**Background**

We import toys and supply a supermarket chain that reopens its prices every year. For next season it wants a six-legged dancing toy robot: a figure with a head and two arms that walks about the floor, plays tunes and flashes lights. It has no remote control. Children from three years up will use it indoors, and will grab it and drop it.

**Goals**

- It walks forward, backs up straight and turns to new headings by itself, while its arms rock.
- It walks on hard, level floors and steps over a 1 mm edge.
- It runs for 3 hours on one set of common household cells, at 4.5 V and 2 W.
- If the legs or arms are held, or the body is twisted by hand, nothing breaks and it works again afterwards.
- Ex-works price under 4 US dollars without cells, at 200,000 a year, with room for a small cut each year.

**Constraints**

- It stands upright in our gift box, 170 x 170 x 175 mm inside, whatever position it stopped in.
- Mass with cells: 400 g at most.
- EN 71-1 and IEC 62115 apply. The cells sit behind a cover that needs a tool and whose fastener cannot get lost.
- After a fall of 850 mm onto a hard floor the cells are still enclosed and no part has broken off.
- The maker is a plastics moulder with a toy assembly line. Its moulds can have two side movements at most. Assembly is by hand, with simple nests and jigs.

The designer's answer:

## What the brief asks in numbers

2 W at 4.5 V is 0.44 A, so 3 hours take 1.3 Ah. A 356 g toy falling 850 mm brings 0.356 x 9.81 x 0.85 = 3.0 J. The price leaves no room for servos, sensors or ball bearings. The toy must turn without limit, so wires through the waist are a problem.

## One motor above the waist

| Choice | Option | At the brief's limits | Result |
|---|---|---|---|
| Drive | One motor in the upper body, reversed to turn | No wires cross the waist | Chosen |
| | Second motor under the legs | A 15 mm can and its walls add about 18 mm: 173 mm in a 175 mm box; also needs a slip ring and a second driver | Only 2 mm to spare, and too dear |
| Cells | Three AAA | About 1.1 Ah against 1.3 Ah | Too short a run |
| | Three AA | 69 g | Chosen |
| | Three C | About 195 g, so 482 g in all | Too heavy |

The price and the waist both point to one 130-size motor (1.8 W, 9,000 rpm, 1 mN m). The motor lies in the head, and its gear train comes down through the neck. The cells lie across a backpack, and the board sits behind the face.

## Steps from a cam and an eccentric

Each leg hangs on an upright post, 27 mm from the centre, which turns in the frame above and in the lower plate below. Two motions make a step:

- **Swing.** An eccentric with 2.5 mm throw carries a slotted ring round, and a cross slide keeps it from spinning. The ring moves each post's tail, 14 mm long, so the leg swings asin(2.5 / 14) = 10 degrees each way.
- **Lift.** An oval track with half axes of 21 and 16.2 mm pushes the lower links out by 4.8 mm, at half the eccentric's speed. Opposite legs kick together. The lower pivot lies inboard of the toe, so the leg's lean goes from 5 to 26 degrees and the foot rises 3.7 mm. Joint play may take that down to 1.3 mm, an estimate to be tested.

The track slopes by up to 15 degrees and the swung link adds another 15. At that 30-degree pressure angle the side thrust would lever a link whose pin stuck out of its guide, so the post's guide is 17.5 mm long and reaches in under the cam, past the pin.

## Turning with the same motor

A pinion beside the waist can roll round a gear on the frame. Going forward, a pawl clicks past its ratchet and its drag winds that gear back to a stop. In reverse the pawl is taken along. The gear first runs through 165 degrees of free travel, which at 4 to 1 and then 2 to 1 is 3.7 crank turns of straight backing. Then the torso turns. The controller picks backing or turning by how long it reverses.

A sprung shoe on the frame's rim holds the heading: 10 N x 0.3 x 32.3 mm = 97 mN m, against an estimated 40 to 75 from the legs.

## Torque along the train

Four stages of 3 to 1 give 81 to 1, or 111 rpm at the cross shaft. The cam runs at half that, and the crank is geared up again to 111 rpm.

| Axis | Available at the motor's rated torque | Needed |
|---|---|---|
| Cross shaft, 4 meshes at 90% | 1 x 81 x 0.9^4 = 53 mN m | 52 at the peak while turning, arms not counted |
| Crank, 7 meshes | 1 x 81 x 0.9^7 = 39 mN m | 12 mean, 22 peak, greased (estimates) |

The turning figure is brake drag of 125 / 8 = 16, plus 22 for the legs, over 0.73 for three meshes. If the grease dries out, the legs' peak may reach 41 mN m. Turning then asks 78, and the clutch may slip.

The gears are module 0.5 before the clutch. Behind it, where the torque is highest, they are 0.7, and 0.6 at the waist. Moulded gears and plain bearings suit the price.

## Giving way to a child's hands

- **Legs held:** dogs with 30-degree ramps slip under a 16 N spring, at 16 x 4.8 mm x tan(30 + 11) = 67 mN m.
- **Body twisted:** the brake slides, and the turn gear's spring arms click over bumps in the frame at an estimated 190 mN m.
- **Arm forced:** the arm slips on an O-ring at about 70 mN m, also an estimate. A crank of 2.2 mm throw, its axis 7.8 mm from the shoulder's, rocks it by 16 degrees each way.

## Materials and how each family is made

| Pieces | Material | Process | What that asks of the shape |
|---|---|---|---|
| Head, torso, arms, leg halves, door | Red ABS | Injection moulding | Shells split so that they draw; draft |
| Frame, lower plate, gearbox, trim | ABS | Injection moulding | Cored fins and bosses |
| Visor, eye and ear lenses | PC | Injection moulding | Flanges held by neighbours |
| Posts, cam, eccentric, cross slide, arm cranks, shoulder hubs, about half the gears | Acetal | Injection moulding | Post needs two side cores |
| Links, sway ring, claws, brake shoe, pawl, clutch plate, arm levers, mating gears | PA6 | Injection moulding | Flat partings |
| Cross shaft, cam shaft | Steel C45 | Sawn bar, grooved | Hexagon; round with end flats |
| Battery contacts | Brass C260, nickelled | Stamping | Flat strip, one bend at most |
| Springs | Spring steel | Coiled | |
| Control board | FR4 | Etched and soldered | |

At 200,000 a year moulds pay for themselves. Acetal mostly runs against nylon, which wears better than a like pair.

Motor, speaker, lamps, switch, fuse, plugs, pins, clips, O-rings and screws are bought.

## Leads that stay in the upper body

All leads are 26 AWG and stay within backpack, torso and head. Five plugs meet the board. Supply, motor and speaker each have their own kind, and only the two ears, which are wired alike, share one. A resettable fuse sits at the switch.

## Assembly and service

1. Lay one arm crank and the gear train in the left gearbox half, close it and press on the other crank.
2. Close the torso round gearbox, switch and brake, then the head round motor, face and crown. Screw on the arms.
3. Close and cement each leg over its links.
4. Lay the frame upside down in a nest. A pin through cam and eccentric sets their phase. Put in each leg and screw its post at once.
5. Turn the frame over, lay in the turn gear, lower the upper body in, clip the cam shaft from below and screw on the lower plate, with the posts' lower journals in its six bearings.
6. Slide in the cells and close the door.

For service the lower plate and one clip come off, and the upper body lifts out. Cemented legs are replaced whole.

## Check against the brief

- **Walk, back up, turn, rock the arms:** provided for; to be tested. Turning takes the motor's rated torque, but a small brushed motor stalls at three times that or more, 3 x 53 = 159 mN m at the cross shaft. The clutch lets go first and leaves 67 - 52 = 15 mN m for the arms, to be tested. The train gets a synthetic (PAO) grease that doesn't dry and that its maker clears for ABS. The toy always backs up before it turns, and without a sensor the heading is only approximate. Tunes and lights have their speaker and lamps, to be tried out with the controller.
- **1 mm edge:** 3.7 mm of lift by geometry, 1.3 mm estimated with all the play; to be tested.
- **4.5 V:** met, three cells in series.
- **2 W:** missed as it stands. With everything on, the toy takes 0.6 A x 4.5 V = 2.7 W, though the motor takes only 1.8 W at its rated torque. The controller needs a limit that isn't in yet: while the motor runs, it must hold board, lamps and speaker to 2 - 1.8 = 0.2 W, and keep loud tunes for pauses. That leaves nothing spare for the arms in a turn, so the mean power has to be measured before delivery.
- **3 hours:** to be tested. 2 W asks 1.3 Ah; without the controller's limit, 0.6 A would ask 1.8 Ah, near the limit of an alkaline AA.
- **Held or twisted:** missed for a single leg wrenched sideways, which has no slip. Each tail must become a piece of its own that clicks round its post and back; its shape and torque have to be worked out, and it adds six mouldings. For the rest three slips are provided; torques to be tested.
- **Box:** met, for 170 x 170 x 175 mm inside. 155 mm high; the claws sweep a circle of about 152 mm and two kicked legs span about 142 mm.
- **Mass:** met, 356 g against 400 g.
- **Fall of 850 mm:** to be tested, and the legs are the weak spot. Held only at the top, a post's 6 mm stem would yield at about 27 N sideways at the foot (27 x 50 / 21.2 = 64 MPa). So each post has a second bearing at its lower end, in the lower plate. The same push puts 27 x 54 / 29 = 50 N on the 5 mm journal there, at most 3.8 mm from its root: 50 x 3.8 / 12.3 = 15 MPa. All six fins of the frame run down to carry the plate, as three bare 4 mm pillars could break next. The tail is still weak: 27 N at a foot 24 mm out from the post bends it with 27 x 24 / 14 x 10.8 / 8.1 = 62 MPa, and at a kicked foot, 39 mm out, with 100 MPa, so a hard fall on one foot can break it until it has its slip. The slender nylon links must show in the drop test that they bend and don't break, and the door's two hooks and screw that they keep the cells in.
- **Cover:** met, a cross-recessed screw that stays in the door, as its 2 mm thread is held behind a 1.6 mm hole.
- **EN 71-1, IEC 62115:** to be tested.
- **Two side movements, hand assembly:** met; the post uses both.
- **Price:** not costed, so neither the 4 US dollars nor the room for a yearly cut is shown. Parts, moulds and labour must be added up before release, with the six extra mouldings. One motor, no slip ring or sensors, moulded gears and plain bearings serve it.

## Legs that can't slip yet

The model that follows doesn't have the clicking tails yet. Posts, tails and the costing hold up its release; the grease and the controller's power limit need no new mould, but must be in before delivery.

design.py (build123d, millimetres) builds the pieces and their assembly, and ends with product, the parts list, where each made piece names the folder of its shop programs. Its other words: bodies: what moves as one, the first standing still; joins: how the copies of a body hold; joints: a tree, each at 0 in the pose drawn; stops: copies that meet at the end of a range; loops: pins that close a linkage; couples: gears, screws, belts and cables; followers: pushed along until they touch; cables: drawn only; order: each copy with the way it comes from, and how far; show: about six seconds of the product at work; bends: pressed aside as the other moves; yearly: how many are made in a year; spec: the ratings, loads, sizes and flows of such a product; drives: what moves each axis; tools: tool points with their payload; balances: it walks, flies, swims or balances. Part 1 of 3:

FILE: design.py
"""Six-legged dancing toy robot.

One motor drives everything. A two-lobed cam pushes the lower links out, which kicks and lifts opposite legs in turn;
an eccentric at twice the cam's speed swings the legs about their posts, so the toy walks on a heading that the torso sets.
A brake shoe on the frame's rim holds the torso against the legs' reaction, either way. In reverse a pawl takes the turn pinion along:
the toy backs straight until the turn gear has used up its lost motion, and then the pinion rolls round that gear and turns the torso.
Motor, waist and shoulders each give way when they are forced. Gears, clutch, cam track, guides and slots are greased; the brake runs dry.
"""
import functools
import math
from bisect import bisect
from itertools import accumulate

from build123d import *


# ---- Moulding and screws
DRAFT, FINE = 1.0, 0.7  # degrees: usual faces; ribs, bosses and long walls
WALL = 1.8
SCREW_D, SCREW_PILOT, SCREW_CLEAR, SCREW_WELL = 2.3, 1.8, 2.5, 4.8
SMALL_D, SMALL_PILOT, SMALL_CLEAR, SMALL_WELL = 2.0, 1.6, 2.2, 4.2
WELL_FLOOR = 2.0
PIN_D, PIN_PRESS, PIN_SEAT, PIN_RUN = 2.0, 1.98, 2.1, 2.15  # the pressed pins are knurled
HEX_AF, HEX_PRESS, HEX_SLIDE = 2.5, 2.47, 2.62  # the cross shaft and its bores
SHAFT_D, SHAFT_FLATS, FLAT_L, SHAFT_RUN = 3.0, 2.0, 11.0, 3.15  # the round cam shaft, with two flats at each end
CLIP_D, CLIP_T, GROOVE_D, GROOVE_W, SHAFT_END_D = 4.5, 0.5, 1.9, 0.55, 2.0  # DIN 6799 1.9

# ---- Frame
LEGS = 6
DECK_Z, DECK_TOP, STEP_Z, RIM_Z = 54.3, 56.0, 58.3, 63.0
STEP_R, RIM_R = 32.5, 33.6
THRUST_R, THRUST_Z = 22.0, 59.5  # ring that carries the torso
SPIGOT_D, SPIGOT_Z, COLLAR_D, COLLAR_TOP = 9.0, 55.2, 11.6, 58.8  # the waist's bearing
FIN_Z, FIN_FOOT = 40.0, 29.3  # the fins taper to FIN_Z and run on as webs, down to the lower plate's bosses
PILLAR_R, PILLAR_D, PILLAR_Z, PILLAR_ANGLES = 26.8, 4.0, 26.5, (30, 90, 150, 210, 270, 330)
PLATE_SCREWS = PILLAR_ANGLES[1::2]  # every second pillar takes a screw
CUP_R, CUP_Z, CUP_TOP = 16.5, 15.5, 22.5
POST_R, POST_PLAY, BUSH_D, BUSH_Z, BUSH_TOP = 27.0, 0.1, 8.6, 50.3, 57.1
POST_D, POST_END_D, POST_STEP = 6.0, 5.0, 55.0
LOST_MOTION, BUMP_R, BUMP_H, FLANGE_TOP = 165.0, 20.8, 1.0, 57.5  # the turn gear's free angle, and the bumps that end it
BRAKE_Y, BRAKE_Z, BRAKE_W, BRAKE_NOSE = 14.4, 62.4, 4.0, 62.9  # the spring's seat and axis; the shoe's width and the top of its nose

# ---- Leg works
THROW, ECCENTRIC_D, ECCENTRIC_LEAD = 2.5, 14.0, 15.0  # the lead on the cam makes it walk face first
TAIL, DRIVE_PIN_D, DRIVE_SLOT, SLOT_LEAD_IN = 14.0, 3.0, 3.25, 0.35
SWAY_Z, SWAY_TOP, SLIDER_Z, SLIDER_TOP = 50.2, 52.4, 52.6, 54.1
GUIDE_X, GUIDE_Y = 13.5, 16.5  # pins of the cross slide
CAM_LONG, CAM_SHORT = 21.0, 16.2  # half axes of the track; with the swing, 30 degrees of pressure angle at most
CAM_FOOT, STEM_D, ECCENTRIC_Z, SEAT_DEEP = 29.5, 7.6, 48.9, 1.0  # the cam's stem stands in a seat under the eccentric
JIG_R, JIG_D = 6.2, 2.1  # a pin through cam and eccentric times them for assembly
LINK_H, LINK_W = 5.0, 4.0
GUIDE, GUIDE_ROOF, LINK_TAIL = (-13.0, 4.5), -1.6, 5.0  # the lower link's guide reaches in under the cam, open at the top
LOWER_Z, LOWER_LINK = 30.7, 29.2
HINGE_X, HINGE_Z, UPPER_LINK = 2.2, 45.8, 22.0
CAM_Z = LOWER_Z + LINK_H / 2 + 0.2
POST_FOOT, FOOT_D, FOOT_L = LOWER_Z - 4, 5.0, 3.8  # the post's lower journal runs in the lower plate

# ---- Leg: x outward and z up its length. Each row: a point of the seam, and the same point 10 mm to the side
LEG_ROWS = [(-12, 3, -11.6, 2.8), (-10.5, 7.3, -10.1, 5.9), (-5.5, 9, -5.7, 6.7), (1.3, 7.9, -0.5, 5.4), (5.6, 3.8, 3.2, 2.2),
            (7.7, -3.7, 5, -4.3), (8.4, -13, 5.2, -13), (7.1, -23, 3, -22.6), (4.4, -32.2, -0.6, -30.5), (1, -37.6, -2.6, -33.8),
            (-4.8, -41.2, -6, -35.8), (-9.8, -38, -8.4, -34), (-11.2, -31, -10.3, -29.5), (-11.8, -20, -11.2, -20), (-12.1, -8, -11.6, -8)]
LEG_FLANK = [(9.3, 12), (8.9, -12), (3.6, -44)]  # half thickness along the leg
LEG_WALL, LEG_GAP, LEG_BLEND = 2.3, 2.2, 1.0
UPPER_PIVOT, LOWER_PIVOT, STRIP_PEG, TOE_PEG = (-1, 1), (-7.5, -10.1), (1.2, -7.3), (-4, -34)  # the lower pivot lies inboard of the toe, so the kick lifts the foot
PEG_D, PEG_BOSS, SOCKET_BOSS, LINK_EYE = 2.2, 4.2, 4.4, 2.4
PEG_PLAY, STRIP_PEG_PLAY, PEG_SLOT = 0.06, 0.2, 0.3  # in the sockets; a slotted one is so much longer than wide
SQUARE, SQUARES = 3.7, [(1, -0.5), (1.2, -7.3), (-7, -30), (-0.8, -30)]
ANKLE_Z, ANKLE_W, ANKLE_DEEP = -24.5, 2.3, 0.8
STRIP_W, STRIP_TOP, STRIP_END = 6.6, 3.9, -12.5

# ---- Gears: (teeth, profile shift); 81 to 1 from motor to crank
MODULE, SLOW_MODULE, BACKLASH = 0.5, 0.7, 0.07  # before and behind the clutch
MOTOR_PINION, PINION_L, FIRST_CROWN = (10, 0), 4.0, 30
PINION, WHEEL = (10, 0.25), (30, -0.25)
LAST_PINION, CLUTCH_WHEEL = (12, 0.25), (36, -0.25)
CLUTCH_PINION, CAM_CROWN = (12, 0.25), 24
CAM_GEAR, LAY_WHEEL, SLEEVE_GEAR = (15, 0), (20, -0.25), (10, 0.25)
TURN_MODULE, TURN_PINION, TURN_GEAR, TURN_ROOT_D = 0.6, (7, 0.45), (28, -0.45), 15.0
RATCHET_TEETH, RATCHET_R, RATCHET_Z, RATCHET_H = 10, (3.3, 4.7), 65.1, 0.6
PAWL_Z, PAWL_T, PAWL_H, PAWL_HEX = 63.75, 0.6, 1.3, 3.6
DOGS, DOG_X, DOG_H, DOG_RAMP, DOG_R = 8, 11.15, 0.6, 30.0, (3.6, 6.0)
SLEEVE_D, SLEEVE_FOOT, KEY_W, KEY_TOP = 5.5, ECCENTRIC_Z + SEAT_DEEP + 0.2, 1.6, 54.2
PINION_JOURNAL, CAM_JOURNAL, CROSS_JOURNAL, CLUTCH_SLEEVE_D = 5.7, 4.8, 5.4, 4.6
TIMING_R, TIMING_D = 3.5, 1.2  # the gears are timed when their two holes and the sleeve's keyway point to the front


def sin(a):
    return math.sin(math.radians(a))


def cos(a):
    return math.cos(math.radians(a))


def tan(a):
    return math.tan(math.radians(a))


def toward(at, distance, angle):
    return at[0] + distance * cos(angle), at[1] + distance * sin(angle)


def bearing(a, b):
    return math.degrees(math.atan2(b[1] - a[1], b[0] - a[0]))


def centres(a, b, module=MODULE):
    return module * (a[0] + b[0]) / 2


# ---- Gearbox: places are (y, z)
CASE_WALL, CASE_Z, SHELF_Z = 1.5, 61.7, 69.0
CASE_NEAR, CASE_FAR = 9.8, 15.6  # inside depth of the halves
CROSS = (0, 80.5)
THIRD = toward(CROSS, centres(LAST_PINION, CLUTCH_WHEEL), 105)
SECOND = toward(THIRD, centres(PINION, WHEEL), 105)
FIRST = toward(SECOND, centres(PINION, WHEEL), 120)
MOTOR = (FIRST[0] + 13.2, FIRST[1])  # the can's front face
MOTOR_D, MOTOR_FLATS, MOTOR_L = 20.0, 15.0, 25.0  # size 130 can
LAY_Y, LAY_PIN_Z, LAY_PIN_L = -centres(CAM_GEAR, CAM_GEAR, SLOW_MODULE), 62.5, 10
LOW_GEARS, HIGH_GEARS = (63.3, 65.8), (66.0, 68.9)  # heights of the two pairs of upright gears
TURN_GATE, CAM_GATE = (0, 8.4, DECK_TOP), (0, 3.1, HIGH_GEARS[0])  # under the turn gear and the cam gear
GATE_D, GATE_POCKET_D, GATE_POCKET_H = 1.4, 2.2, 0.5  # a pocket keeps a gate's stub behind the running face
INNER_GEARS, MIDDLE_GEARS, OUTER_GEARS = (6.9, 9.2), (10.3, 12.7), (13.0, 15.2)  # x of the three planes of wheels
THRUST_HUB_D = 8.0  # under a pinion, it keeps the next wheel in its plane
GEAR_PIN_X, GEAR_PIN_L = -6.2, 24
CASE_EARS = [(-14.5, 75), (12.6, 90), (-4, 124.2)]
CASE_EAR_GRIP, CASE_DOWEL, CASE_SLOT = 3.2, (3.7, 1.3), 0.2  # a spigot round each screw lines the halves up; a slotted socket is so much longer than wide
CASE_SOCKETS = [(-14, 66.2), (3, 66.2)]
CASE_SCREW, CASE_SCREW_X = (-13.6, 89.3), 14.0
CAM_SHAFT_L, CROSS_SHAFT_L = 49.0, 38.0
ARM_THROW, ARM_CRANK_X, LEVER_X = 2.2, 13.3, (20.6, 23.2)
CLUTCH_X, CLIP_X = (-6.6, 7.6), MIDDLE_GEARS[1]  # the ends of the clutch's spring, and its clips
CROWN_ROOT, CROWN_DISC = CROSS[1] - SLOW_MODULE * CLUTCH_PINION[0] / 2 - 1.0, 1.4
CAM_CLIPS = (CAM_FOOT - CLIP_T, CROWN_ROOT)  # between them hang the legs and the frame
CAM_SHAFT_EDGE, CROSS_SHAFT_EDGE = (CAM_SHAFT_L - CLIP_T - CAM_CLIPS[1] + CAM_CLIPS[0]) / 2, CROSS_SHAFT_L / 2 - CLIP_X - CLIP_T  # beyond the grooves

# ---- Torso and backpack
TORSO_TOP, FLOOR_TOP = 96.0, 61.5
NECK_FRONT, NECK_BACK, NECK_X, NECK_TOP = -19.2, 12.2, 20.4, 100.1
CHIN_RAMP = [(-28, 91.7), (-20, TORSO_TOP)]
PACK_X, PACK_WALL = 30.0, 1.5
PACK = [(12.9, 63.6, 4.6), (32, 63.6, 8), (47, 69.6, 4.6), (47, TORSO_TOP, 4.6), (12.9, TORSO_TOP, 4.6)]
PACK_BACK = PACK[2][0]
CELL_L, CELL_D, CELL_BORE, BAY_DRAFT = 50.3, 14.3, 14.8, 0.5  # IEC R6 (AA), 14.5 at most
FRONT_CELL, TOP_CELL, REAR_CELL = (22.2, 72.9), (27.3, 86.65), (37.6, 76.1)  # they slide in end first from the left
RETURN = (41.2, 88.6)  # a sprung contact brings the battery's plus back from the door
BAY_X = PACK_X - WALL
CONTACT_T, CONTACT_D, CONTACT_PITCH, CONTACT_HOLE = 0.4, 7.5, 15.0, 2.0
TAB_W, TAB_BEND, TAB_H, TAB_HOLE, TAB_HOLE_Z = 3.0, 4.0, 4.2, 1.0, 2.6  # the solder tab stands clear of the plastic
TAB_NECK = [(TAB_BEND - 0.3, -TAB_W / 2), (TAB_BEND, -TAB_W / 2)]
STAKE_D, STAKE_L, STAKE_HEAD = 1.9, 1.1, 2.8  # the pegs that are melted over the contacts
CONTACT_X = BAY_X - CONTACT_T
CELL_SPRING_L = 2 * CONTACT_X - CELL_L
RETURN_X = CELL_L - CONTACT_X - CONTACT_T
DOOR_X, DOOR_SLIDE, DOOR_WEB = 27.3, 0.9, 1.4  # the door is the backpack's left side; it slides up on two hooks
HOOK_Y, HOOK_W, HOOK_Z = (18.7, 35.9), 3.8, (91.0, 93.0)  # they take the cells' blow in a fall
INSERT_D, INSERT_L, INSERT_X = 3.0, 4.0, 24.2  # M2
SWITCH_Z, SWITCH_SIZE, SWITCH_KNOB, SWITCH_TRAVEL, SWITCH_TAGS = 88.3, (12.7, 6.4, 6.6), 3.6, 2.2, (4.7, 2.7)  # the tags' pitch and length
FRONT_SCREW, PACK_SCREW = (-23.7, 65.6), (31.2, 67.2)
CHEST = [(-10, 91, 0.8), (-6.8, 81.5, 2.5), (6.8, 81.5, 2.5), (10, 91, 0.8)]

# ---- Arms: y and z from the shoulder's axis
SHOULDER, SHOULDER_X, SHOULDER_D = (-5, 86.5), 30.0, 6.8
STUB_D, O_RING, O_RING_GAP = 4.0, (4, 1.2), 0.95  # the shoulder slips on this ring at about 70 mN m
ARM_SCREWS, ARM_SEAT, ARM_WELL_X = [(1.5, -4.6), (1.5, 4.6)], 34.7, 36.2
ARM_SEAM, ARM_DROOP = 36.5, 3.5
ELBOW_Y, WRIST_Y, WRIST_X = -16.5, -37.6, 38.8
CLAW_W, CLAW_R, CLAW_GAP = 10.0, 9.2, 3.6
WRIST_NECK, WRIST_HEAD, WRIST_LOCK = 3.0, 4.4, 4.6  # the claw's peg, and the depth of its head in the arm
WRIST_PIN, SHORT_PIN_L = (36.2, WRIST_Y + 2.6, 3.2), 7  # a pin from below shuts the slot behind the peg
WRIST_RING, WRIST_SEAT = (3, 1), 0.7  # this ring keeps the claw where it is set, with about 20 mN m

# ---- Head: rows of (y, bottom, top, half width, half length of the flat top and bottom)
HEAD_ROWS = [(-47, 92, 140.7, 37.2, 12.3), (-37, 91.8, 142.2, 37.2, 12.3), (-27, 91.3, 144.9, 37.1, 10), (-16, 90.6, 148.6, 37, 5.5),
             (-4.5, 90, 152.6, 37, 2), (7, 89.6, 154.5, 37, 1)]
HEAD_BACK = 46.0
HEAD_WALL, HEAD_FLOOR = 2.3, TORSO_TOP + 0.1
HOOD_WALL = [(2.0, 3.3, 3.1), (2.0, 3.6, 3.1), (2.1, 2.5, 2.5)]  # bottom, top and side walls of the first rows
HOOD_FACE = [(-32.3, 85), (-46.3, 149.5)]
HEAD_SCREWS = [(-27, 139), (26, 139), (35, 116)]
CHIN_PEG = (-23.8, 102.2)
EAR, EAR_D, EAR_X, EAR_FLOOR, LENS_D = (-2.5, 117), 32.0, 39.5, 28.0, 23.6
EAR_FIN = [(3, 13, 0.4), (12, 7, 0.4), (17, 16, 1.2), (10.8, 22.4, 1.2)]  # from the ear's centre
CROWN_Y, CROWN_HALF, CROWN_Z, CROWN_BALL = 1.5, (14.0, 17.5), 143.1, ((0, 6, 112), 43.0)
SPEAKER_D, SPEAKER_H, MAGNET_D, CLAMP_X = 27.0, 5.3, 13.0, 16.4
FACE_TILT = 5.0
FACE = Plane((0, -34.7, 116.1), x_dir=(1, 0, 0), z_dir=(0, -cos(FACE_TILT), -sin(FACE_TILT)))
VISOR_SPAN, VISOR_R, VISOR_FLANGE_R, VISOR_T = 24.0, 21.6, 23.0, 1.2
EYE_X, EYE_Y, EYE_W, EYE_H, EYE_RIB = 15.8, 1.4, 13.6, 21.0, 2.0
VISOR_PIN_Y, MOUTH_Y = 17.2, -12.2
BOARD_SIZE, BOARD_CORNER, BOARD_FACE, BOARD_HOLE_Y = (42.0, 22.0, 1.2), 1.5, -8.2, 7.0
SOCKETS = {"supply": (-16.5, -8.5), "motor": (-8.7, 8.2), "speaker": (8.5, 8.2), "left ear": (17, 8.2), "right ear": (-17, 8.2)}  # behind the board
# JST series: pitch; the header's reach beyond its end pins, and to either side of them; its height, bare and with the plug
JST = {"XH": (2.5, 2.45, (-2.35, 3.4), 7.0, 9.8), "PH": (2.0, 1.95, (-1.7, 2.8), 6.0, 8.0), "ZH": (1.5, 1.5, (-1.3, 2.2), 4.5, 5.6)}
# Series and ways: only the ears, which are wired alike, share a plug. The motor's middle way is empty
HEADERS = {"supply": ("XH", 2), "motor": ("PH", 3), "speaker": ("ZH", 2), "left ear": ("PH", 2), "right ear": ("PH", 2)}

# ---- The pose
FRAME_ANGLE, CRANK_ANGLE, CLAW_ROLL = -101.0, -85.0, (35.0, -26.0)

X, Y, Z = Vector(1, 0, 0), Vector(0, 1, 0), Vector(0, 0, 1)
SIDE = Plane.YZ  # sketches of (y, z), pulled along x
LEG_SIDE = Plane((0, 0, 0), x_dir=(1, 0, 0), z_dir=(0, -1, 0))  # sketches of (x, z)


# ---------------------------------------------------------------- shapes that many pieces use
def rod(d, at, way, length, draft=0.0):
    """A round boss or hole, d across where it starts; it narrows by draft degrees a side."""
    plane = Plane(at, z_dir=way)
    return Solid.make_cone(d / 2, d / 2 - length * tan(draft), length, plane) if draft else Solid.make_cylinder(d / 2, length, plane)


def pilot(d, at, way, depth):
    """A tapered hole for a tapping screw, d across where the thread grips."""
    return rod(d + 0.1, at, way, depth, FINE)


def brick(x0, x1, y0, y1, z0, z1):
    return Solid.make_box(x1 - x0, y1 - y0, z1 - z0, Plane((x0, y0, z0)))


def outline(corners, grow=0.0):
    """A flat face through corners (u, v) or (u, v, radius), moved outward by grow."""
    points = [Vector(*c[:2]) for c in corners]
    if sum(a.cross(b).Z for a, b in zip(points, points[1:] + points[:1])) < 0:
        return outline(corners[::-1], grow)
    turns = []
    for before, at, after, corner in zip(points[-1:] + points, points, points[1:] + points[:1], corners):
        a, b = (at - before).normalized(), (after - at).normalized()
        at = at + (a + b).cross(Z) * (grow / (1 + a.dot(b)))
        radius = corner[2] + math.copysign(1, a.cross(b).Z) * grow if len(corner) > 2 else 0
        half = a.get_angle(b) / 2
        turns.append([at - a * radius * tan(half), at + (b - a).normalized() * radius * (1 / cos(half) - 1), at + b * radius * tan(half)] if radius > 0.05 else [at])
    edges = []
    for turn, following in zip(turns, turns[1:] + turns[:1]):
        edges += [Edge.make_three_point_arc(*turn)] if len(turn) == 3 else []
        edges += [Edge.make_line(turn[-1], following[0])] if (turn[-1] - following[0]).length > 1e-6 else []
    return Face(Wire(edges))


def prism(plane, corners, length, draft=0.0, grow=0.0):
    """The outline drawn out of its plane (backward if length is negative), narrowing by draft."""
    face = outline(corners, grow)
    solid = Solid.extrude_taper(face, Z * abs(length), draft) if draft else Solid.extrude(face, Z * abs(length))
    return (solid.mirror(Plane.XY) if length < 0 else solid).moved(plane.location)


def oblong(u0, u1, v0, v1, radius=0.0):
    return [(u, v, radius) if radius else (u, v) for u, v in ((u0, v0), (u1, v0), (u1, v1), (u0, v1))]


def strap(a, b, width):
    """Corners of a strip with round ends about the points a and b."""
    way = bearing(a, b)
    return [(*toward(at, width / math.sqrt(2), way + turn), width / 2) for at, turn in ((a, 135), (a, 225), (b, -45), (b, 45))]


def turned(corners, grow=0.0):
    """The outline (r, z) revolved about the z axis."""
    return Solid.revolve(outline(corners, grow).moved(LEG_SIDE.location), 360, Axis.Z)


def level(z):
    return Plane.XY.offset(z)


def hexagon(across, z0, z1):
    return prism(level(z0), [toward((0, 0), across / math.sqrt(3), 60 * k) for k in range(6)], z1 - z0)


def hex_bore(across, z0, z1):
    """A hexagon hole with a lead-in at each end."""
    return [hexagon(across, z0, z1), rod(across + 0.8, (0, 0, z0), Z, 0.5, 45), rod(across + 0.8, (0, 0, z1), -Z, 0.5, 45)]


def flatted_bore(play, z0, z1):
    """A hole for the cam shaft's end, with a lead-in at each end."""
    half = (SHAFT_FLATS + play) / 2
    return [rod(SHAFT_D + play, (0, 0, z0), Z, z1 - z0) & brick(-2, 2, -half, half, z0, z1), *(rod(SHAFT_D + 0.5, (0, 0, z), way, 0.8, 45) for z, way in ((z0, Z), (z1, -Z)))]


def stud(d, at, way, length, lead_in=0.4):
    """A round pin with a chamfered end."""
    half = [(0, 0), (d / 2, 0), (d / 2, length - lead_in), (d / 2 - lead_in, length), (0, length)]
    return turned(half).moved(Plane(at, z_dir=way).location)


def around(shape, count, start=0.0):
    return [shape.rotate(Axis.Z, start + 360 * k / count) for k in range(count)]


def spur(gear, z0, z1, tooth_at=0.0, module=MODULE):
    """Involute teeth of 20 degrees, with one tooth's middle at the angle tooth_at."""
    teeth, shift = gear
    pitch, addendum = module * teeth / 2, 0.7 if teeth < 10 else 0.9 if teeth < 14 else 1.0
    base, root, tip = pitch * cos(20), pitch - module * (1.25 - shift), pitch + module * (addendum + shift)
    roll = lambda r: math.degrees(math.tan(math.acos(min(base / r, 1))) - math.acos(min(base / r, 1)))
    half = lambda r: math.degrees((math.pi * module / 2 + 2 * shift * module * tan(20) - BACKLASH) / (2 * pitch)) + roll(pitch) - roll(r)
    flank = [root, (max(base, root) + tip) / 2 - 0.1, tip]
    edges = []
    for k in range(teeth):
        middle = tooth_at + 360 * k / teeth
        up, down = ([toward((0, 0), r, middle + way * half(r)) for r in flank[::-way]] for way in (-1, 1))
        edges += [Edge.make_three_point_arc(*up), Edge.make_line(up[-1], down[0]), Edge.make_three_point_arc(*down),
                  Edge.make_line(down[-1], toward((0, 0), root, middle + 360 / teeth - half(root)))]
    return Solid.extrude(Face(Wire(edges)), Z * (z1 - z0)).translate(Z * z0)


def face_teeth(count, root_z, tip_z, sections, start=0.0):
    """Teeth on a wheel's face; each section is (radius, width at the root, width at the tip)."""
    ends = [Wire.make_polygon([(r, -root / 2, root_z), (r, root / 2, root_z), (r, tip / 2, tip_z), (r, -tip / 2, tip_z)]) for r, root, tip in sections]
    return around(Solid.make_loft(ends, ruled=True), count, start)


def across(at, x=0.0):
    """The point at x of an axis that runs sideways through at = (y, z)."""
    return Vector(x, *at)


# ---------------------------------------------------------------- frame and leg works
RIM_INSIDE = [(RIM_R - 1.3, RIM_Z), (RIM_R - 1.4, STEP_Z + 1)]  # the brake runs here


def detent_nose(grow=0.0):
    """The tip of a spring arm of the turn gear."""
    tip, deep = BUMP_R + BUMP_H, BUMP_H + 0.4
    return outline([(tip - deep, -deep - 0.1), (tip, -0.1), (tip, 0.1), (tip - deep, deep + 0.1)], grow)


def make_frame():
    with BuildPart() as frame:
        add(turned([(0, DECK_Z), (STEP_R - 0.1, DECK_Z), (STEP_R, STEP_Z), (RIM_R - 0.1, STEP_Z), (RIM_R, RIM_Z), *RIM_INSIDE,
                    (STEP_R - 1.4, STEP_Z + 1), (STEP_R - 1.5, DECK_TOP), (THRUST_R + 1.4, DECK_TOP),
                    (THRUST_R + 1.3, THRUST_Z), (THRUST_R + 0.1, THRUST_Z), (THRUST_R, DECK_TOP), (0, DECK_TOP)]))
        # Six tapered fins between the legs, cored from above; each runs down to the lower plate and ends in a pillar
        skirt = turned([(24.6, DECK_Z), (25, FIN_FOOT), (27.4, FIN_FOOT), (27.6, FIN_Z), (31, DECK_Z)])
        fin = skirt & prism(SIDE.offset(22), [(-8.6, DECK_Z + 1), (-5.2, FIN_Z + 1), (-4.8, FIN_FOOT + 0.1, 2), (4.8, FIN_FOOT + 0.1, 2), (5.2, FIN_Z + 1), (8.6, DECK_Z + 1)], 12)
        add(around(fin, LEGS, 30))
        pillars = [toward((0, 0), PILLAR_R, a) for a in PILLAR_ANGLES]
        add([rod(PILLAR_D, (*at, PILLAR_Z), Z, DECK_Z - PILLAR_Z, -FINE) for at in pillars])
        pocket = Solid.make_loft([outline(oblong(r0, r1, -w, w, 0.5)).outer_wire().translate(Z * z) for r0, r1, w, z in ((26.2, 27.4, 4, 47.5), (26, 29, 5.6, DECK_TOP))], ruled=True)
        add(around(pocket, LEGS, 30), mode=Mode.SUBTRACT)
        add([pilot(SMALL_PILOT, (*at, PILLAR_Z), Z, 9) for at in pillars], mode=Mode.SUBTRACT)
        # Bushes for the swivel posts
        add(around(rod(BUSH_D, (POST_R, 0, BUSH_TOP - 1.5), -Z, BUSH_TOP - 1.5 - BUSH_Z, FINE), LEGS))
        add(around(rod(7, (POST_R, 0, DECK_TOP), Z, BUSH_TOP - DECK_TOP), LEGS))
        low, high = POST_D / 2 + 0.1, POST_END_D / 2 + 0.1
        bore = [(0, BUSH_Z), (low + 0.45, BUSH_Z), (low + 0.05, BUSH_Z + 0.4), (low, POST_STEP + 0.2), (high, POST_STEP + 0.7), (high, BUSH_TOP), (0, BUSH_TOP)]
        add(around(turned(bore).translate(X * POST_R), LEGS), mode=Mode.SUBTRACT)
        # Collar for the waist, pins for the cross slide, and two bumps for the turn gear
        add(rod(COLLAR_D, (0, 0, DECK_TOP), Z, COLLAR_TOP - DECK_TOP, FINE))
        with Locations((0, 0, COLLAR_TOP)):
            CounterSinkHole(SPIGOT_D / 2 + 0.1, SPIGOT_D / 2 + 0.4, 6, 90)
        add(around(stud(DRIVE_PIN_D, (GUIDE_X, 0, DECK_Z), -Z, DECK_Z - SLIDER_Z, 0.3), 2))
        ends = (0, 180 - LOST_MOTION)
        bump = turned(oblong(BUMP_R, THRUST_R + 0.5, DECK_TOP, FLANGE_TOP)) & prism(level(DECK_TOP), [(0, 0), *(toward((0, 0), 30, a) for a in ends)], 2)
        nose = Solid.extrude(detent_nose(0.02), Z * 3).translate(Z * (DECK_TOP - 1))
        add(around(bump.cut(*(nose.rotate(Axis.Z, a) for a in ends)), 2))
    return frame.part


def make_lower_plate():
    with BuildPart() as plate:
        cup = [(0, CUP_Z), (CUP_R - 0.15, CUP_Z, 4), (CUP_R, CUP_TOP), (0, CUP_TOP)]
        add(turned(cup))
        # An arm to each pillar: two ribs on a sloping floor, and a screw boss
        plan = strap((8, 0), (PILLAR_R, 0), 7.6)
        arm = prism(level(CUP_TOP), plan, 6, DRAFT) + prism(level(CUP_TOP), plan, -7, DRAFT)
        arm &= prism(LEG_SIDE.offset(-5), [(4, CUP_Z), (13, CUP_Z), (31, 21), (31, 26.8), (24, 26.8), (14, CUP_TOP), (4, CUP_TOP)], 10)
        arm += rod(6.6, (PILLAR_R, 0, CUP_TOP), Z, PILLAR_Z + 2.5 - CUP_TOP, DRAFT)
        trough = prism(level(28), oblong(12, 22.6, -2.4, 2.4), -12, DRAFT) & prism(LEG_SIDE.offset(-5), [(10, 17.4), (13, 17.4), (24, 20.8), (24, 30), (10, 30)], 10)
        add(around(arm, LEGS, PILLAR_ANGLES[0]))
        # A ring ties the arms, with a bearing for the lower journal of each post
        top = POST_FOOT - 0.3
        add(turned(oblong(POST_R - 4, POST_R + 4, CUP_TOP + 0.3, CUP_TOP + 0.3 + WALL)))
        add(around(rod(7.8, (POST_R, 0, CUP_TOP + 1), Z, top - CUP_TOP - 1, DRAFT), LEGS))
        add(around(trough, LEGS, PILLAR_ANGLES[0]), mode=Mode.SUBTRACT)
        add([*around(rod(FOOT_D + 0.3, (POST_R, 0, CUP_TOP), Z, 6), LEGS), *around(rod(FOOT_D + 1.4, (POST_R, 0, top), -Z, 0.6, 45), LEGS)], mode=Mode.SUBTRACT)
        add(turned([(0, CUP_Z + WALL), (CUP_R - WALL - 0.15, CUP_Z + WALL, 2.2), (CUP_R - WALL, CUP_TOP + 2), (0, CUP_TOP + 2)]), mode=Mode.SUBTRACT)
        for angle in PILLAR_ANGLES:
            at = toward((0, 0), PILLAR_R, angle)
            add([rod(PILLAR_D + 0.15, (*at, PILLAR_Z), Z, 3, -2), rod(SMALL_WELL, (*at, PILLAR_Z - WELL_FLOOR), -Z, 9, -DRAFT)], mode=Mode.SUBTRACT)
        add([rod(SMALL_CLEAR, (*toward((0, 0), PILLAR_R, a), 20), Z, 10) for a in PLATE_SCREWS], mode=Mode.SUBTRACT)
    return plate.part


def post_windows(out=8.0):
    """The fork for the upper link, and the guide for the lower one."""
    wide, high = LINK_W / 2 + 0.12, LINK_H / 2 + 0.12
    return [brick(HINGE_X - 2.9, out, -wide, wide, HINGE_Z - 3.5, HINGE_Z + 3), brick(GUIDE[0], out, -wide, wide, LOWER_Z - high, LOWER_Z + high)]


def post_pilot(out=0.0):
    return rod(SCREW_PILOT, (0, 0, BUSH_TOP + POST_PLAY + out), -Z, 6.6 + out)


def make_swivel_post():
    with BuildPart() as post:
        shoulder, end, foot = BUSH_Z - POST_PLAY, BUSH_TOP + POST_PLAY, POST_FOOT
        head = [(GUIDE_ROOF, 41), (HINGE_X + 2.6, 41, 2.5), (HINGE_X + 2.6, shoulder, 1), (GUIDE_ROOF, shoulder)]
        neck = [(-3.2, 46.4), (-1, 44.2), (-1, shoulder - 0.5), (-3.2, shoulder - 0.5)]
        guide = [(GUIDE[0], foot, 1), (GUIDE[1], foot, 1), (GUIDE[1], LOWER_Z + 4, 1), (GUIDE_ROOF, LOWER_Z + 4), (GUIDE_ROOF, CAM_Z - 0.3), (GUIDE[0], CAM_Z - 0.3, 1)]
        tail = [(-TAIL - 1.5, SWAY_Z - 0.4), (-TAIL - 1.5, 47.2, 0.8), (-1, 44.7), (-1, SWAY_Z - 0.4)]
        for corners, half in ((head, 3.5), (neck, 3.3), (guide, 3.5), (oblong(GUIDE_ROOF + 0.1, 2.6, LOWER_Z + 3, 42), 3.3), (tail, 1.6)):
            add([prism(LEG_SIDE, corners, way * half, DRAFT) for way in (1, -1)])
        add(stud(DRIVE_PIN_D - 0.02, (-TAIL, 0, SWAY_Z - 1), Z, SWAY_TOP - SWAY_Z + 1))
        add(stud(FOOT_D, (0, 0, foot + 1), -Z, FOOT_L + 1))  # the lower journal
        # The stem is thickest at its rounded root
        root, top = POST_D / 2, POST_END_D / 2
        add(turned([(0, shoulder - 1.3), (3.9, shoulder - 1.3), (3.9, shoulder), (root, shoulder, 0.5), (root, POST_STEP), (top, POST_STEP + 0.5), (top, end - 0.3), (top - 0.3, end), (0, end)]))
        add([*post_windows(), post_pilot(), rod(PIN_PRESS, (HINGE_X, -4, HINGE_Z), Y, 8)], mode=Mode.SUBTRACT)
    return post.part


def make_upper_link():
    with BuildPart() as link:
        with BuildSketch(LEG_SIDE):
            with Locations((UPPER_LINK / 2, 0)):
                SlotCenterToCenter(UPPER_LINK, LINK_H + 0.3)
        extrude(amount=LINK_W / 2, both=True, taper=DRAFT)
        add([rod(d, (x, -2, 0), Y, 4) for x, d in ((0, PIN_RUN), (UPPER_LINK, LINK_EYE))], mode=Mode.SUBTRACT)
    return link.part


def make_lower_link():
    with BuildPart() as link:
        bar = [(-LINK_TAIL, -LINK_H / 2, 1), (LOWER_LINK + LINK_H / 2, -LINK_H / 2, LINK_H / 2), (LOWER_LINK + LINK_H / 2, LINK_H / 2, LINK_H / 2), (-LINK_TAIL, LINK_H / 2, 1)]
        add([prism(LEG_SIDE, bar, way * LINK_W / 2, DRAFT) for way in (1, -1)])
        add(stud(DRIVE_PIN_D, (0, 0, 0), Z, LINK_H / 2 + 2.3))  # runs in the cam's track
        add(rod(LINK_EYE, (LOWER_LINK, -2, 0), Y, 4), mode=Mode.SUBTRACT)
    return link.part


def cam_track(grow, z0, z1):
    """The oval that the link pins follow, moved outward by grow."""
    points = []
    for k in range(48):
        c, s = cos(7.5 * k), sin(7.5 * k)
        points.append(Vector(CAM_LONG * c, CAM_SHORT * s, z0) + Vector(CAM_SHORT * c, CAM_LONG * s).normalized() * grow)
    return Solid.extrude(Face(Wire([Edge.make_spline(points, periodic=True)])), Z * (z1 - z0))


def make_lift_cam():
    """An oval track over the lower links; its stem carries the eccentric."""
    with BuildPart() as cam:
        track, web, stem = DRIVE_SLOT / 2, CAM_Z + 2.3, ECCENTRIC_Z + SEAT_DEEP - 0.1
        add(cam_track(track + 1.5, CAM_Z, web + 1.4))
        add([cam_track(track, CAM_Z, web) - cam_track(-track, CAM_Z, web), cam_track(-track - 1.5, CAM_Z, web)], mode=Mode.SUBTRACT)
        add(turned([(0, CAM_FOOT), (3.1, CAM_FOOT), (3.2, web), (STEM_D / 2, web + 1), (STEM_D / 2 - 0.15, stem - 0.4), (STEM_D / 2 - 0.55, stem), (0, stem)]))
        add([*flatted_bore(0.08, CAM_FOOT, web + 1.4), rod(4.4, (0, 0, stem), -Z, stem - web - 1.4, 2)], mode=Mode.SUBTRACT)
        add(around(rod(JIG_D, (JIG_R, 0, web), Z, 1.4), 2), mode=Mode.SUBTRACT)
    return cam.part


def eccentric_seat(grow=0.0):
    return rod(STEM_D + grow, (0, 0, ECCENTRIC_Z), Z, SEAT_DEEP, DRAFT)


def sleeve_shank(grow=0.0):
    """The crank sleeve under its pinion."""
    return rod(SLEEVE_D + grow, (0, 0, LOW_GEARS[0]), -Z, LOW_GEARS[0] - SLEEVE_FOOT + 2 * grow, FINE)


def make_eccentric():
    """A pilot centres it in the deck, and one key lets the sleeve in one way only."""
    with BuildPart() as eccentric:
        r, lobe, floor, top = ECCENTRIC_D / 2, toward((0, 0), THROW, ECCENTRIC_LEAD), ECCENTRIC_Z + SEAT_DEEP, SPIGOT_Z - 0.2
        add(turned([(0, ECCENTRIC_Z), (r + 0.9, ECCENTRIC_Z), (r + 0.9, SWAY_Z - 0.15), (r, SWAY_Z - 0.15), (r, DECK_Z - 0.6), (r - 0.4, DECK_Z - 0.2), (0, DECK_Z - 0.2)]).translate((*lobe, 0)))
        add(rod(ECCENTRIC_D - 2.6, (*lobe, DECK_Z), -Z, 4, DRAFT) - brick(-9, 2, -9, 9, 45, 57).rotate(Axis.Z, ECCENTRIC_LEAD), mode=Mode.SUBTRACT)
        add(stud(SPIGOT_D - 0.2, (0, 0, floor), Z, top - floor, 0.3))
        add([eccentric_seat(), sleeve_shank(0.14), rod(SLEEVE_D + 1.3, (0, 0, top), -Z, 0.8, 45), rod(JIG_D, (JIG_R, 0, ECCENTRIC_Z), Z, 2)], mode=Mode.SUBTRACT)
        half = KEY_W / 2 - 0.05
        add(prism(LEG_SIDE.offset(SHAFT_RUN / 2 + 0.1), [(-half, floor), (half, floor), (half, KEY_TOP - 0.7), (0.25, KEY_TOP - 0.2), (-0.25, KEY_TOP - 0.2), (-half, KEY_TOP - 0.7)], 1.4))
    return eccentric.part


SWAY_SLOT = ((POST_R - TAIL - THROW - 0.1, 0), (GUIDE_Y + 4, 0))


def sway_lead_ins(grow=0.0):
    return around(prism(level(SWAY_Z), strap(*SWAY_SLOT, DRIVE_SLOT + 2 * SLOT_LEAD_IN), SLOT_LEAD_IN + grow, 0 if grow else 45, grow), LEGS)


def make_sway_ring():
    """Carried round by the eccentric without turning; its slots swing the posts' tails."""
    with BuildPart() as ring:
        with BuildSketch(level(SWAY_Z)):
            Circle(GUIDE_Y + 2.2)
            Circle(ECCENTRIC_D / 2 + 0.1, mode=Mode.SUBTRACT)
            add(around(outline(strap(*SWAY_SLOT, DRIVE_SLOT)), LEGS), mode=Mode.SUBTRACT)
        extrude(amount=SWAY_TOP - SWAY_Z)
        add(sway_lead_ins(), mode=Mode.SUBTRACT)
        add(around(stud(DRIVE_PIN_D, (0, GUIDE_Y, SWAY_TOP), Z, SLIDER_TOP - SWAY_TOP, 0.3), 2))
    return ring.part


def make_cross_slide():
    with BuildPart() as slide:
        x, y = GUIDE_X + THROW + 3.1, GUIDE_Y + THROW + 3.1
        add(prism(level(SLIDER_Z), [(x, -4, 2), (x, 4, 2), (4, y, 2), (-4, y, 2), (-x, 4, 2), (-x, -4, 2), (-4, -y, 2), (4, -y, 2)], SLIDER_TOP - SLIDER_Z))
        with BuildSketch(level(SLIDER_Z)):
            SlotCenterToCenter(2 * THROW, ECCENTRIC_D + 0.6, rotation=90)
            with PolarLocations(GUIDE_X, 2), Locations((0, 0)):
                SlotCenterToCenter(2 * THROW + 0.2, DRIVE_SLOT)
            with PolarLocations(GUIDE_Y, 2, 90):
                SlotCenterToCenter(2 * THROW + 0.2, DRIVE_SLOT)
        extrude(amount=2, mode=Mode.SUBTRACT)
        # Lead-ins let the slide ride over the posts' drive pins, which pass under these two slots
        slot = strap((GUIDE_X - THROW - 0.1, 0), (GUIDE_X + THROW + 0.1, 0), DRIVE_SLOT + 2 * SLOT_LEAD_IN)
        add(around(prism(level(SLIDER_Z), slot, SLOT_LEAD_IN, 45), 2), mode=Mode.SUBTRACT)
    return slide.part


def collar_room(grow=0.0):
    return rod(COLLAR_D + 0.25 + grow, (0, 0, DECK_TOP), Z, COLLAR_TOP + 0.2 - DECK_TOP + grow, FINE)


def gate_pocket(at, grow=0.0):
    return rod(GATE_POCKET_D + 2 * grow, at, Z, GATE_POCKET_H + grow, 30)


def make_turn_gear():
    """Its two spring arms run free between the frame's bumps, and click over them at about 190 mN m."""
    with BuildPart() as gear:
        outer, inner = BUMP_R - 0.2, BUMP_R - 2.9
        with BuildSketch(level(DECK_TOP)):
            with BuildLine():
                rim, eye = CenterArc((0, 0), outer, -58, 62), CenterArc((0, 0), inner, -42, 46)
                Line(rim @ 1, eye @ 1)
                Polyline(rim @ 0, toward((0, 0), 10, -68), toward((0, 0), 10, -32), eye @ 0)
            add(around(make_face() + detent_nose(), 2))
            Circle(11)
        extrude(amount=FLANGE_TOP - DECK_TOP)
        add(spur(TURN_GEAR, FLANGE_TOP, FLOOR_TOP, -90 - FRAME_ANGLE, TURN_MODULE))
        add(rod(TURN_ROOT_D, (0, 0, FLANGE_TOP), Z, FLOOR_TOP - FLANGE_TOP))  # the pinion's stub teeth leave room for shallow roots
        add([collar_room(), gate_pocket(TURN_GATE)], mode=Mode.SUBTRACT)
        with Locations((0, 0, FLOOR_TOP)):
            CounterSinkHole(SPIGOT_D / 2 + 0.1, SPIGOT_D / 2 + 0.4, 8, 90)
    return gear.part


def make_brake_shoe():
    """Its spring presses it on the frame's rim with 10 N: 85 to 125 mN m of drag, against 40 to 75 from the legs. Its step keeps it in the torso."""
    with BuildPart() as shoe:
        tail, low, high = BRAKE_Y + BRAKE_SPRING[2], BRAKE_Z - BRAKE_SPRING[0] / 2, BRAKE_Z + BRAKE_SPRING[0] / 2
        side = [(tail, low), (31.3, low), (33, low + 1.7), (33, BRAKE_NOSE), (27.9, BRAKE_NOSE), (27.9, high), (tail, high)]
        add(prism(SIDE.offset(-BRAKE_W / 2), side, BRAKE_W))
        add(turned([(0, high), (RIM_INSIDE[0][0], high), *RIM_INSIDE, (0, STEP_Z + 1)]), mode=Mode.INTERSECT)
        add(stud(2, (0, tail + 0.5, BRAKE_Z), -Y, 3))
    return shoe.part


# ---------------------------------------------------------------- legs: each half lies at -y, and the pegged one is its mirror image
@functools.cache
def leg_body(inset=0.0):
    """Half a leg, or what lies inset inside its skin."""
    steps = [0, *accumulate(math.dist(a[:2], b[:2]) ** 0.5 for a, b in zip(LEG_ROWS, LEG_ROWS[1:] + LEG_ROWS[:1]))]
    rings = []
    for y, share in ((0, 0), (-5, 0.33), (-10, 1)):
        points = [Vector(x + (x1 - x) * share, y, z + (z1 - z) * share) for x, z, x1, z1 in LEG_ROWS]
        inward = [Y.cross((at - before).normalized() + (after - at).normalized()).normalized() for before, at, after in zip(points[-1:] + points, points, points[1:] + points[:1])]
        rings.append(Wire([Edge.make_spline([at + way * inset for at, way in zip(points, inward)], periodic=True, parameters=steps)]))
    flank = [Vector(-20, inset - half, z) for half, z in LEG_FLANK]
    rim = [flank[2], Vector(-20, 1, flank[2].Z), Vector(-20, 1, flank[0].Z), flank[0]]
    sides = Face(Wire([Edge.make_three_point_arc(*flank), *(Edge.make_line(a, b) for a, b in zip(rim, rim[1:]))]))
    return (Solid.make_loft(rings) & Solid.extrude(sides, X * 40)).solid()


def leg_flank(z):
    """Half thickness of the leg at z."""
    return sum(a[0] * math.prod((z - b[1]) / (a[1] - b[1]) for b in LEG_FLANK if b is not a) for a in LEG_FLANK)


def leg_notches():
    """Ways for the links, and the window for the strip."""
    peg = LOWER_PIVOT[0] - PEG_D / 2
    return [prism(LEG_SIDE, [(-14, -14.6), (peg, -14.6), (peg, 3), (-1.6, 5.8), (-6, 11), (-14, 11)], LEG_GAP + 0.2, DRAFT), prism(LEG_SIDE, oblong(3, 11, STRIP_END - 0.1, STRIP_TOP + 0.1), STRIP_W / 2 + 0.05, FINE)]


def leg_recesses():
    return [prism(LEG_SIDE.offset(10), oblong(x - SQUARE / 2, x + SQUARE / 2, z - SQUARE / 2, z + SQUARE / 2, 0.6), leg_flank(z) - 12.2, DRAFT) for x, z in SQUARES]


@functools.cache
def leg_half(boss_d):
    with BuildPart() as half:
        add(leg_body())
        fillet(half.faces().filter_by(GeomType.CYLINDER)[0].edges(), LEG_BLEND)
        band = prism(LEG_SIDE.offset(11), oblong(-20, 20, ANKLE_Z - ANKLE_W / 2 - 0.1, ANKLE_Z + ANKLE_W / 2 + 0.1), -12, DRAFT)
        add(band - leg_body(ANKLE_DEEP), mode=Mode.SUBTRACT)
        # Bosses under the squares and for the pegs stand in the room
        bosses = [prism(LEG_SIDE.offset(10), oblong(x - 3.1, x + 3.1, z - 3.1, z + 3.1, 1.5), leg_flank(z) - 13.4, DRAFT) for x, z in SQUARES[:2]]
        bosses += [prism(LEG_SIDE.offset(10), oblong(-14, 8, -33.1, -26.9), leg_flank(-30) - 13.4, DRAFT)]
        bosses += [rod(boss_d, (x, -gap, z), -Y, 10, -DRAFT) for (x, z), gap in ((UPPER_PIVOT, LEG_GAP), (LOWER_PIVOT, LEG_GAP), (STRIP_PEG, 1.25), (TOE_PEG, 0.3))]
        bosses += [prism(LEG_SIDE.offset(10), oblong(-13, LOWER_PIVOT[0], LOWER_PIVOT[1] - 1.5, LOWER_PIVOT[1] + 1.5), LEG_GAP - 9.7, FINE)]
        add(leg_body(LEG_WALL).cut(*bosses), mode=Mode.SUBTRACT)
        add([*leg_notches(), *leg_recesses()], mode=Mode.SUBTRACT)
    return half.part

LEG_PEGS = [(UPPER_PIVOT, 5.2), (LOWER_PIVOT, 6.5), (STRIP_PEG, 5.0), (TOE_PEG, 3.4)]  # and the depth of their sockets


def make_leg_socket_half():
    """The lower pivot's round socket places the halves. Those of the upper pivot and the toe are slots that point to it, and the strip's is wide."""
    with BuildPart() as half:
        add(leg_half(SOCKET_BOSS))
        for at, deep in LEG_PEGS:
            with BuildSketch(LEG_SIDE), Locations(at):
                if at in (UPPER_PIVOT, TOE_PEG):
                    SlotCenterToCenter(PEG_SLOT, PEG_D + PEG_PLAY, rotation=bearing(at, LOWER_PIVOT))
                else:
                    Circle((PEG_D + (STRIP_PEG_PLAY if at == STRIP_PEG else PEG_PLAY)) / 2)
            extrude(amount=deep, taper=FINE, mode=Mode.SUBTRACT)
    return half.part


def make_leg_peg_half():
    with BuildPart() as half:
        add(leg_half(PEG_BOSS).mirror(Plane.XZ))
        for (x, z), deep in LEG_PEGS:
            add([rod(PEG_D + 0.06, (x, 2.5, z), -Y, deep + 1.7, FINE), rod(PEG_D - 0.15, (x, 0.8 - deep, z), -Y, 0.3, 45)])
    return half.part


def make_leg_strip():
    with BuildPart() as strip:
        with BuildSketch(LEG_SIDE):
            with BuildLine():
                ThreePointArc((6.9, STRIP_TOP), (8.9, -4), (9.6, STRIP_END))
                Line((9.6, STRIP_END), (6.6, STRIP_END))
                ThreePointArc((6.6, STRIP_END), (5.9, -4), (3.8, STRIP_TOP))
                Line((3.8, STRIP_TOP), (6.9, STRIP_TOP))
            make_face()
        extrude(amount=STRIP_W / 2, both=True, taper=FINE)
        fillet(strip.edges().filter_by(lambda e: abs(e.center().Y) > 3 and e.center().X > 5 and (e.geom_type == GeomType.LINE or e.center().X > 7)), 0.6)
        # A lug on one of the leg's pegs holds it
        add(prism(LEG_SIDE.offset(-1.2), strap(STRIP_PEG, (5.4, STRIP_PEG[1]), 4.8), 2.4))
        add(rod(PEG_D + 0.1, (STRIP_PEG[0], -2, STRIP_PEG[1]), Y, 4), mode=Mode.SUBTRACT)
    return strip.part


# ---------------------------------------------------------------- gearbox
LOW_CHAMBER = oblong(LAY_Y - 8, 6.5, CASE_Z + CASE_WALL, SHELF_Z, 0.5)
HIGH_CHAMBER = [(10.3, SHELF_Z + CASE_WALL, 1), (10.3, 85, 6), (5.7, 95, 6), (5.7, 120, 3), (-20.2, 120, 9), (-20.2, 105.5, 8),
                (-14.6, 100, 4), (-12.1, 90, 20), (-10.3, 84, 10), (-10.3, SHELF_Z + CASE_WALL, 1)]


def motor_can(grow=0.0):
    """Along z, its front face at 0."""
    return rod(MOTOR_D + 2 * grow, (0, 0, grow), -Z, MOTOR_L + 2 * grow) & brick(-12, 12, -MOTOR_FLATS / 2 - grow, MOTOR_FLATS / 2 + grow, -30, 1)


def case_bores():
    """Half bearings in the seam: the crank sleeve, the cam gear's hub, the turn pinion, and the seat of the lay pin."""
    return [rod(SLEEVE_D + 0.2, (0, 0, 64), -Z, 14, FINE), rod(CAM_JOURNAL + 0.2, (0, 0, 68), Z, 3), rod(PINION_JOURNAL + 0.2, (0, LAY_Y, 60), Z, 4),
            rod(PIN_D + 0.02, (0, LAY_Y, 68), Z, LAY_PIN_Z + LAY_PIN_L + 0.1 - 68)]


def motor_seat():
    y, z = MOTOR
    bed = rod(MOTOR_D + 0.2, (0, y - 1, z), Y, MOTOR_L + 2) & prism(SIDE, oblong(y, y + MOTOR_L, z - MOTOR_FLATS / 2, z + MOTOR_FLATS / 2), 11, FINE, 0.2)
    return [bed, rod(10.3, (0, y + 20, z), Y, 8), rod(6.1, (0, y, z), -Y, 2)]


def case_half(depth):
    """The half at +x, with the upper chamber so deep."""
    y, z = MOTOR
    with BuildPart() as half:
        add([prism(SIDE, LOW_CHAMBER, CASE_NEAR + CASE_WALL, FINE, CASE_WALL), prism(SIDE, HIGH_CHAMBER, depth + CASE_WALL, FINE, CASE_WALL)])
        add(prism(SIDE, oblong(5, y + MOTOR_L + 1.7, z - 5.5, z + 5.5, 1), MOTOR_D / 2 + 1.2, FINE))
        add([boss & brick(0, 9, -19, 9, 50, 80) for boss in (stud(SPIGOT_D, (0, 0, CASE_Z + 0.5), -Z, CASE_Z + 0.5 - SPIGOT_Z), rod(4.8, (0, LAY_Y, SHELF_Z + 1), Z, 4))])
        add([rod(6.2, across(at, CASE_NEAR + 1), X, 3.2, DRAFT) for at in CASE_SOCKETS])
        add([rod(3.7, across(at, CASE_NEAR + CASE_WALL), X, 4, -DRAFT) for at in CASE_SOCKETS], mode=Mode.SUBTRACT)
    return half.part


def case_ears(length):
    inward = [(-10.5, 75), (8.6, 88.2), (-4, 120.4)]
    return [prism(SIDE, strap(at, root, 5.8), length, FINE) for at, root in zip(CASE_EARS, inward)]


def case_rooms(depth, rib_from):
    """Both chambers, less the ribs in front of the motor and behind the lay pin."""
    y = MOTOR[0]
    ribs = [prism(SIDE.offset(depth), plan, -depth, FINE) for plan in (oblong(y - 1.8, y - 0.25, rib_from, 121), oblong(LAY_Y - 1, LAY_Y + 2.2, SHELF_Z, 73.6))]
    return [prism(SIDE, LOW_CHAMBER, CASE_NEAR, FINE), prism(SIDE, HIGH_CHAMBER, depth, FINE).cut(*ribs), *case_bores(), *motor_seat()]


def make_gearbox_left():
    with BuildPart() as half:
        dowel_d, dowel_l = CASE_DOWEL
        add([case_half(CASE_FAR), *case_ears(7), *(stud(dowel_d, across(at), -X, dowel_l, 0.3) for at in CASE_EARS)])
        add([rod(4.8, across(at, CASE_FAR + 1), X, 2.1, DRAFT) for at in (FIRST, SECOND, THIRD)])
        add(case_rooms(CASE_FAR, MOTOR[1] - 2), mode=Mode.SUBTRACT)
        for at in (FIRST, SECOND, THIRD):  # the pins are pressed in here
            add([rod(PIN_PRESS, across(at, CASE_FAR), X, GEAR_PIN_X + GEAR_PIN_L - CASE_FAR), rod(PIN_D + 0.4, across(at, CASE_FAR), X, 0.3, 45)], mode=Mode.SUBTRACT)
        add([rod(CROSS_JOURNAL + 0.2, across(CROSS, 14), X, 5), *(pilot(SCREW_PILOT, across(at, -dowel_l), X, 7 + dowel_l) for at in CASE_EARS)], mode=Mode.SUBTRACT)
    return half.part


def make_gearbox_right():
    """The middle ear's round socket places the halves. The other two sockets are slots that point to it."""
    with BuildPart() as half:
        dowel_d, dowel_l = CASE_DOWEL
        add([case_half(CASE_NEAR), *case_ears(CASE_EAR_GRIP), rod(5.2, across(CASE_SCREW), X, CASE_SCREW_X, FINE)])
        add(rod(8.6, across(CROSS, CASE_NEAR + 1), X, CASE_FAR + CASE_WALL - CASE_NEAR - 1, DRAFT))
        add(case_rooms(CASE_NEAR, MOTOR[1] - 6), mode=Mode.SUBTRACT)
        for at, end in ((FIRST, -3), (SECOND, 2.8), (THIRD, 2.8)):  # a funnel in each boss finds its pin
            add(rod(4.8, across(at, CASE_NEAR), -X, CASE_NEAR - end, FINE))
            add([rod(PIN_SEAT, across(at, 0.3 - GEAR_PIN_X), -X, 10, -FINE), rod(3.5, across(at, end), X, 1.3, 30)], mode=Mode.SUBTRACT)
        add([rod(CROSS_JOURNAL + 0.35, across(CROSS, 9), X, 9, FINE), rod(CROSS_JOURNAL + 1, across(CROSS, CASE_NEAR), X, 0.5, 45)], mode=Mode.SUBTRACT)
        add(pilot(SCREW_PILOT, across(CASE_SCREW, CASE_SCREW_X), -X, CASE_SCREW_X), mode=Mode.SUBTRACT)
        for at in CASE_EARS:
            for d, deep in ((SCREW_CLEAR, CASE_EAR_GRIP), (dowel_d + PEG_PLAY, dowel_l + 0.15)):
                with BuildSketch(SIDE), Locations(at):
                    if at == CASE_EARS[1]:
                        Circle(d / 2)
                    else:
                        SlotCenterToCenter(CASE_SLOT, d, rotation=bearing(at, CASE_EARS[1]))
                extrude(amount=deep, mode=Mode.SUBTRACT)
        mirror(about=Plane.YZ, mode=Mode.REPLACE)
    return half.part


def pin_bore(z0, z1, d=PIN_RUN):
    return [rod(d, (0, 0, z0), Z, z1 - z0), rod(d + 0.6, (0, 0, z0), Z, 0.4, 45), rod(d + 0.6, (0, 0, z1), -Z, 0.4, 45)]


def make_motor_pinion():
    with BuildPart() as pinion:
        add(spur(MOTOR_PINION, 0, PINION_L))
        add(pin_bore(0, PINION_L, PIN_PRESS), mode=Mode.SUBTRACT)
    return pinion.part


def make_first_gear():
    """Crown wheel and pinion. The gears on sideways axes have their z along the robot's x."""
    with BuildPart() as gear:
        pitch_z = MODULE * MOTOR_PINION[0] / 2
        add(rod(17.2, (0, 0, pitch_z + 0.6), Z, 1.4))
        add(face_teeth(FIRST_CROWN, pitch_z + 0.6, pitch_z - 0.4, [(7.2, 1.0, 0.56), (8.5, 1.4, 0.33)], 180 / FIRST_CROWN))
        add([rod(THRUST_HUB_D, (0, 0, pitch_z + 2), Z, INNER_GEARS[0] - pitch_z - 2.1, DRAFT), spur(PINION, INNER_GEARS[0] - 0.1, INNER_GEARS[1] + 0.3)])
        add(rod(3.9, (0, 0, INNER_GEARS[1]), Z, CASE_FAR - 0.1 - INNER_GEARS[1], FINE))  # takes the crown's thrust to the case
        add(pin_bore(pitch_z + 0.6, CASE_FAR - 0.1), mode=Mode.SUBTRACT)
    return gear.part


def make_second_gear():
    with BuildPart() as gear:
        add([spur(WHEEL, *INNER_GEARS), spur(PINION, OUTER_GEARS[0] - 0.1, OUTER_GEARS[1] + 0.2)])
        add(rod(THRUST_HUB_D, (0, 0, INNER_GEARS[1]), Z, OUTER_GEARS[0] - 0.1 - INNER_GEARS[1], DRAFT))
        add(pin_bore(INNER_GEARS[0], OUTER_GEARS[1] + 0.2), mode=Mode.SUBTRACT)
    return gear.part


def make_third_gear():
    with BuildPart() as gear:
        add([spur(WHEEL, *OUTER_GEARS), spur(LAST_PINION, MIDDLE_GEARS[0] - DOG_H - 0.1, OUTER_GEARS[0])])
        add(pin_bore(MIDDLE_GEARS[0] - DOG_H - 0.1, OUTER_GEARS[1]), mode=Mode.SUBTRACT)
    return gear.part


def dogs(root_z, way, start=0.0):
    ramp = DOG_H / tan(DOG_RAMP)
    sections = [(r, (half := math.pi * r / DOGS - 0.03) + ramp, half - ramp) for r in DOG_R]
    return face_teeth(DOGS, root_z, root_z + way * (DOG_H - 0.02), sections, start)


def clutch_recess():
    return rod(2 * DOG_R[1] + 1, (0, 0, DOG_X), Z, CLIP_X - DOG_X, -DRAFT)


def make_clutch_wheel():
    """Turns and slides on the plate's round sleeve, and drives the plate through dogs that slip at 65 to 85 mN m."""
    with BuildPart() as wheel:
        add([spur(CLUTCH_WHEEL, *MIDDLE_GEARS), rod(CLUTCH_SPRING[0] + 0.2, (0, 0, MIDDLE_GEARS[0]), -Z, MIDDLE_GEARS[0] - CLUTCH_X[1])])
        add([clutch_recess(), *pin_bore(CLUTCH_X[1], DOG_X, CLUTCH_SLEEVE_D + 0.2)[::2]], mode=Mode.SUBTRACT)
        add(dogs(DOG_X, 1, 180 / DOGS))
    return wheel.part


def make_clutch_plate():
    with BuildPart() as plate:
        face, end = DOG_X + DOG_H, CLUTCH_X[1] - 2
        add([rod(2 * DOG_R[1] + 0.6, (0, 0, face), Z, CLIP_X - face), stud(CLUTCH_SLEEVE_D, (0, 0, face), -Z, face - end, 0.3), *dogs(face, -1)])
        add(hex_bore(HEX_PRESS, end, CLIP_X), mode=Mode.SUBTRACT)
    return plate.part


def make_clutch_pinion():
    """Its hub runs in the case, and its spigot centres the spring."""
    with BuildPart() as pinion:
        back, face = 0.15 - CASE_NEAR, CLUTCH_X[0]
        add([spur(CLUTCH_PINION, back, face, 180 / CLUTCH_PINION[0], SLOW_MODULE), stud(CROSS_JOURNAL, (0, 0, back), -Z, CLIP_X + back, 0.3), stud(CLUTCH_SLEEVE_D, (0, 0, face), Z, 2, 0.3)])
        add(hex_bore(HEX_SLIDE, -CLIP_X, face + 2), mode=Mode.SUBTRACT)
    return pinion.part


def coil(outer, wire, length):
    with BuildPart() as spring:
        with BuildSketch():
            Circle(outer / 2)
            Circle(outer / 2 - wire, mode=Mode.SUBTRACT)
        extrude(amount=length)
    return spring.part


CLUTCH_SPRING = (6.4, 0.7, CLUTCH_X[1] - CLUTCH_X[0])  # outer diameter, wire, fitted length
BRAKE_SPRING = (3.2, 0.5, 9.0)
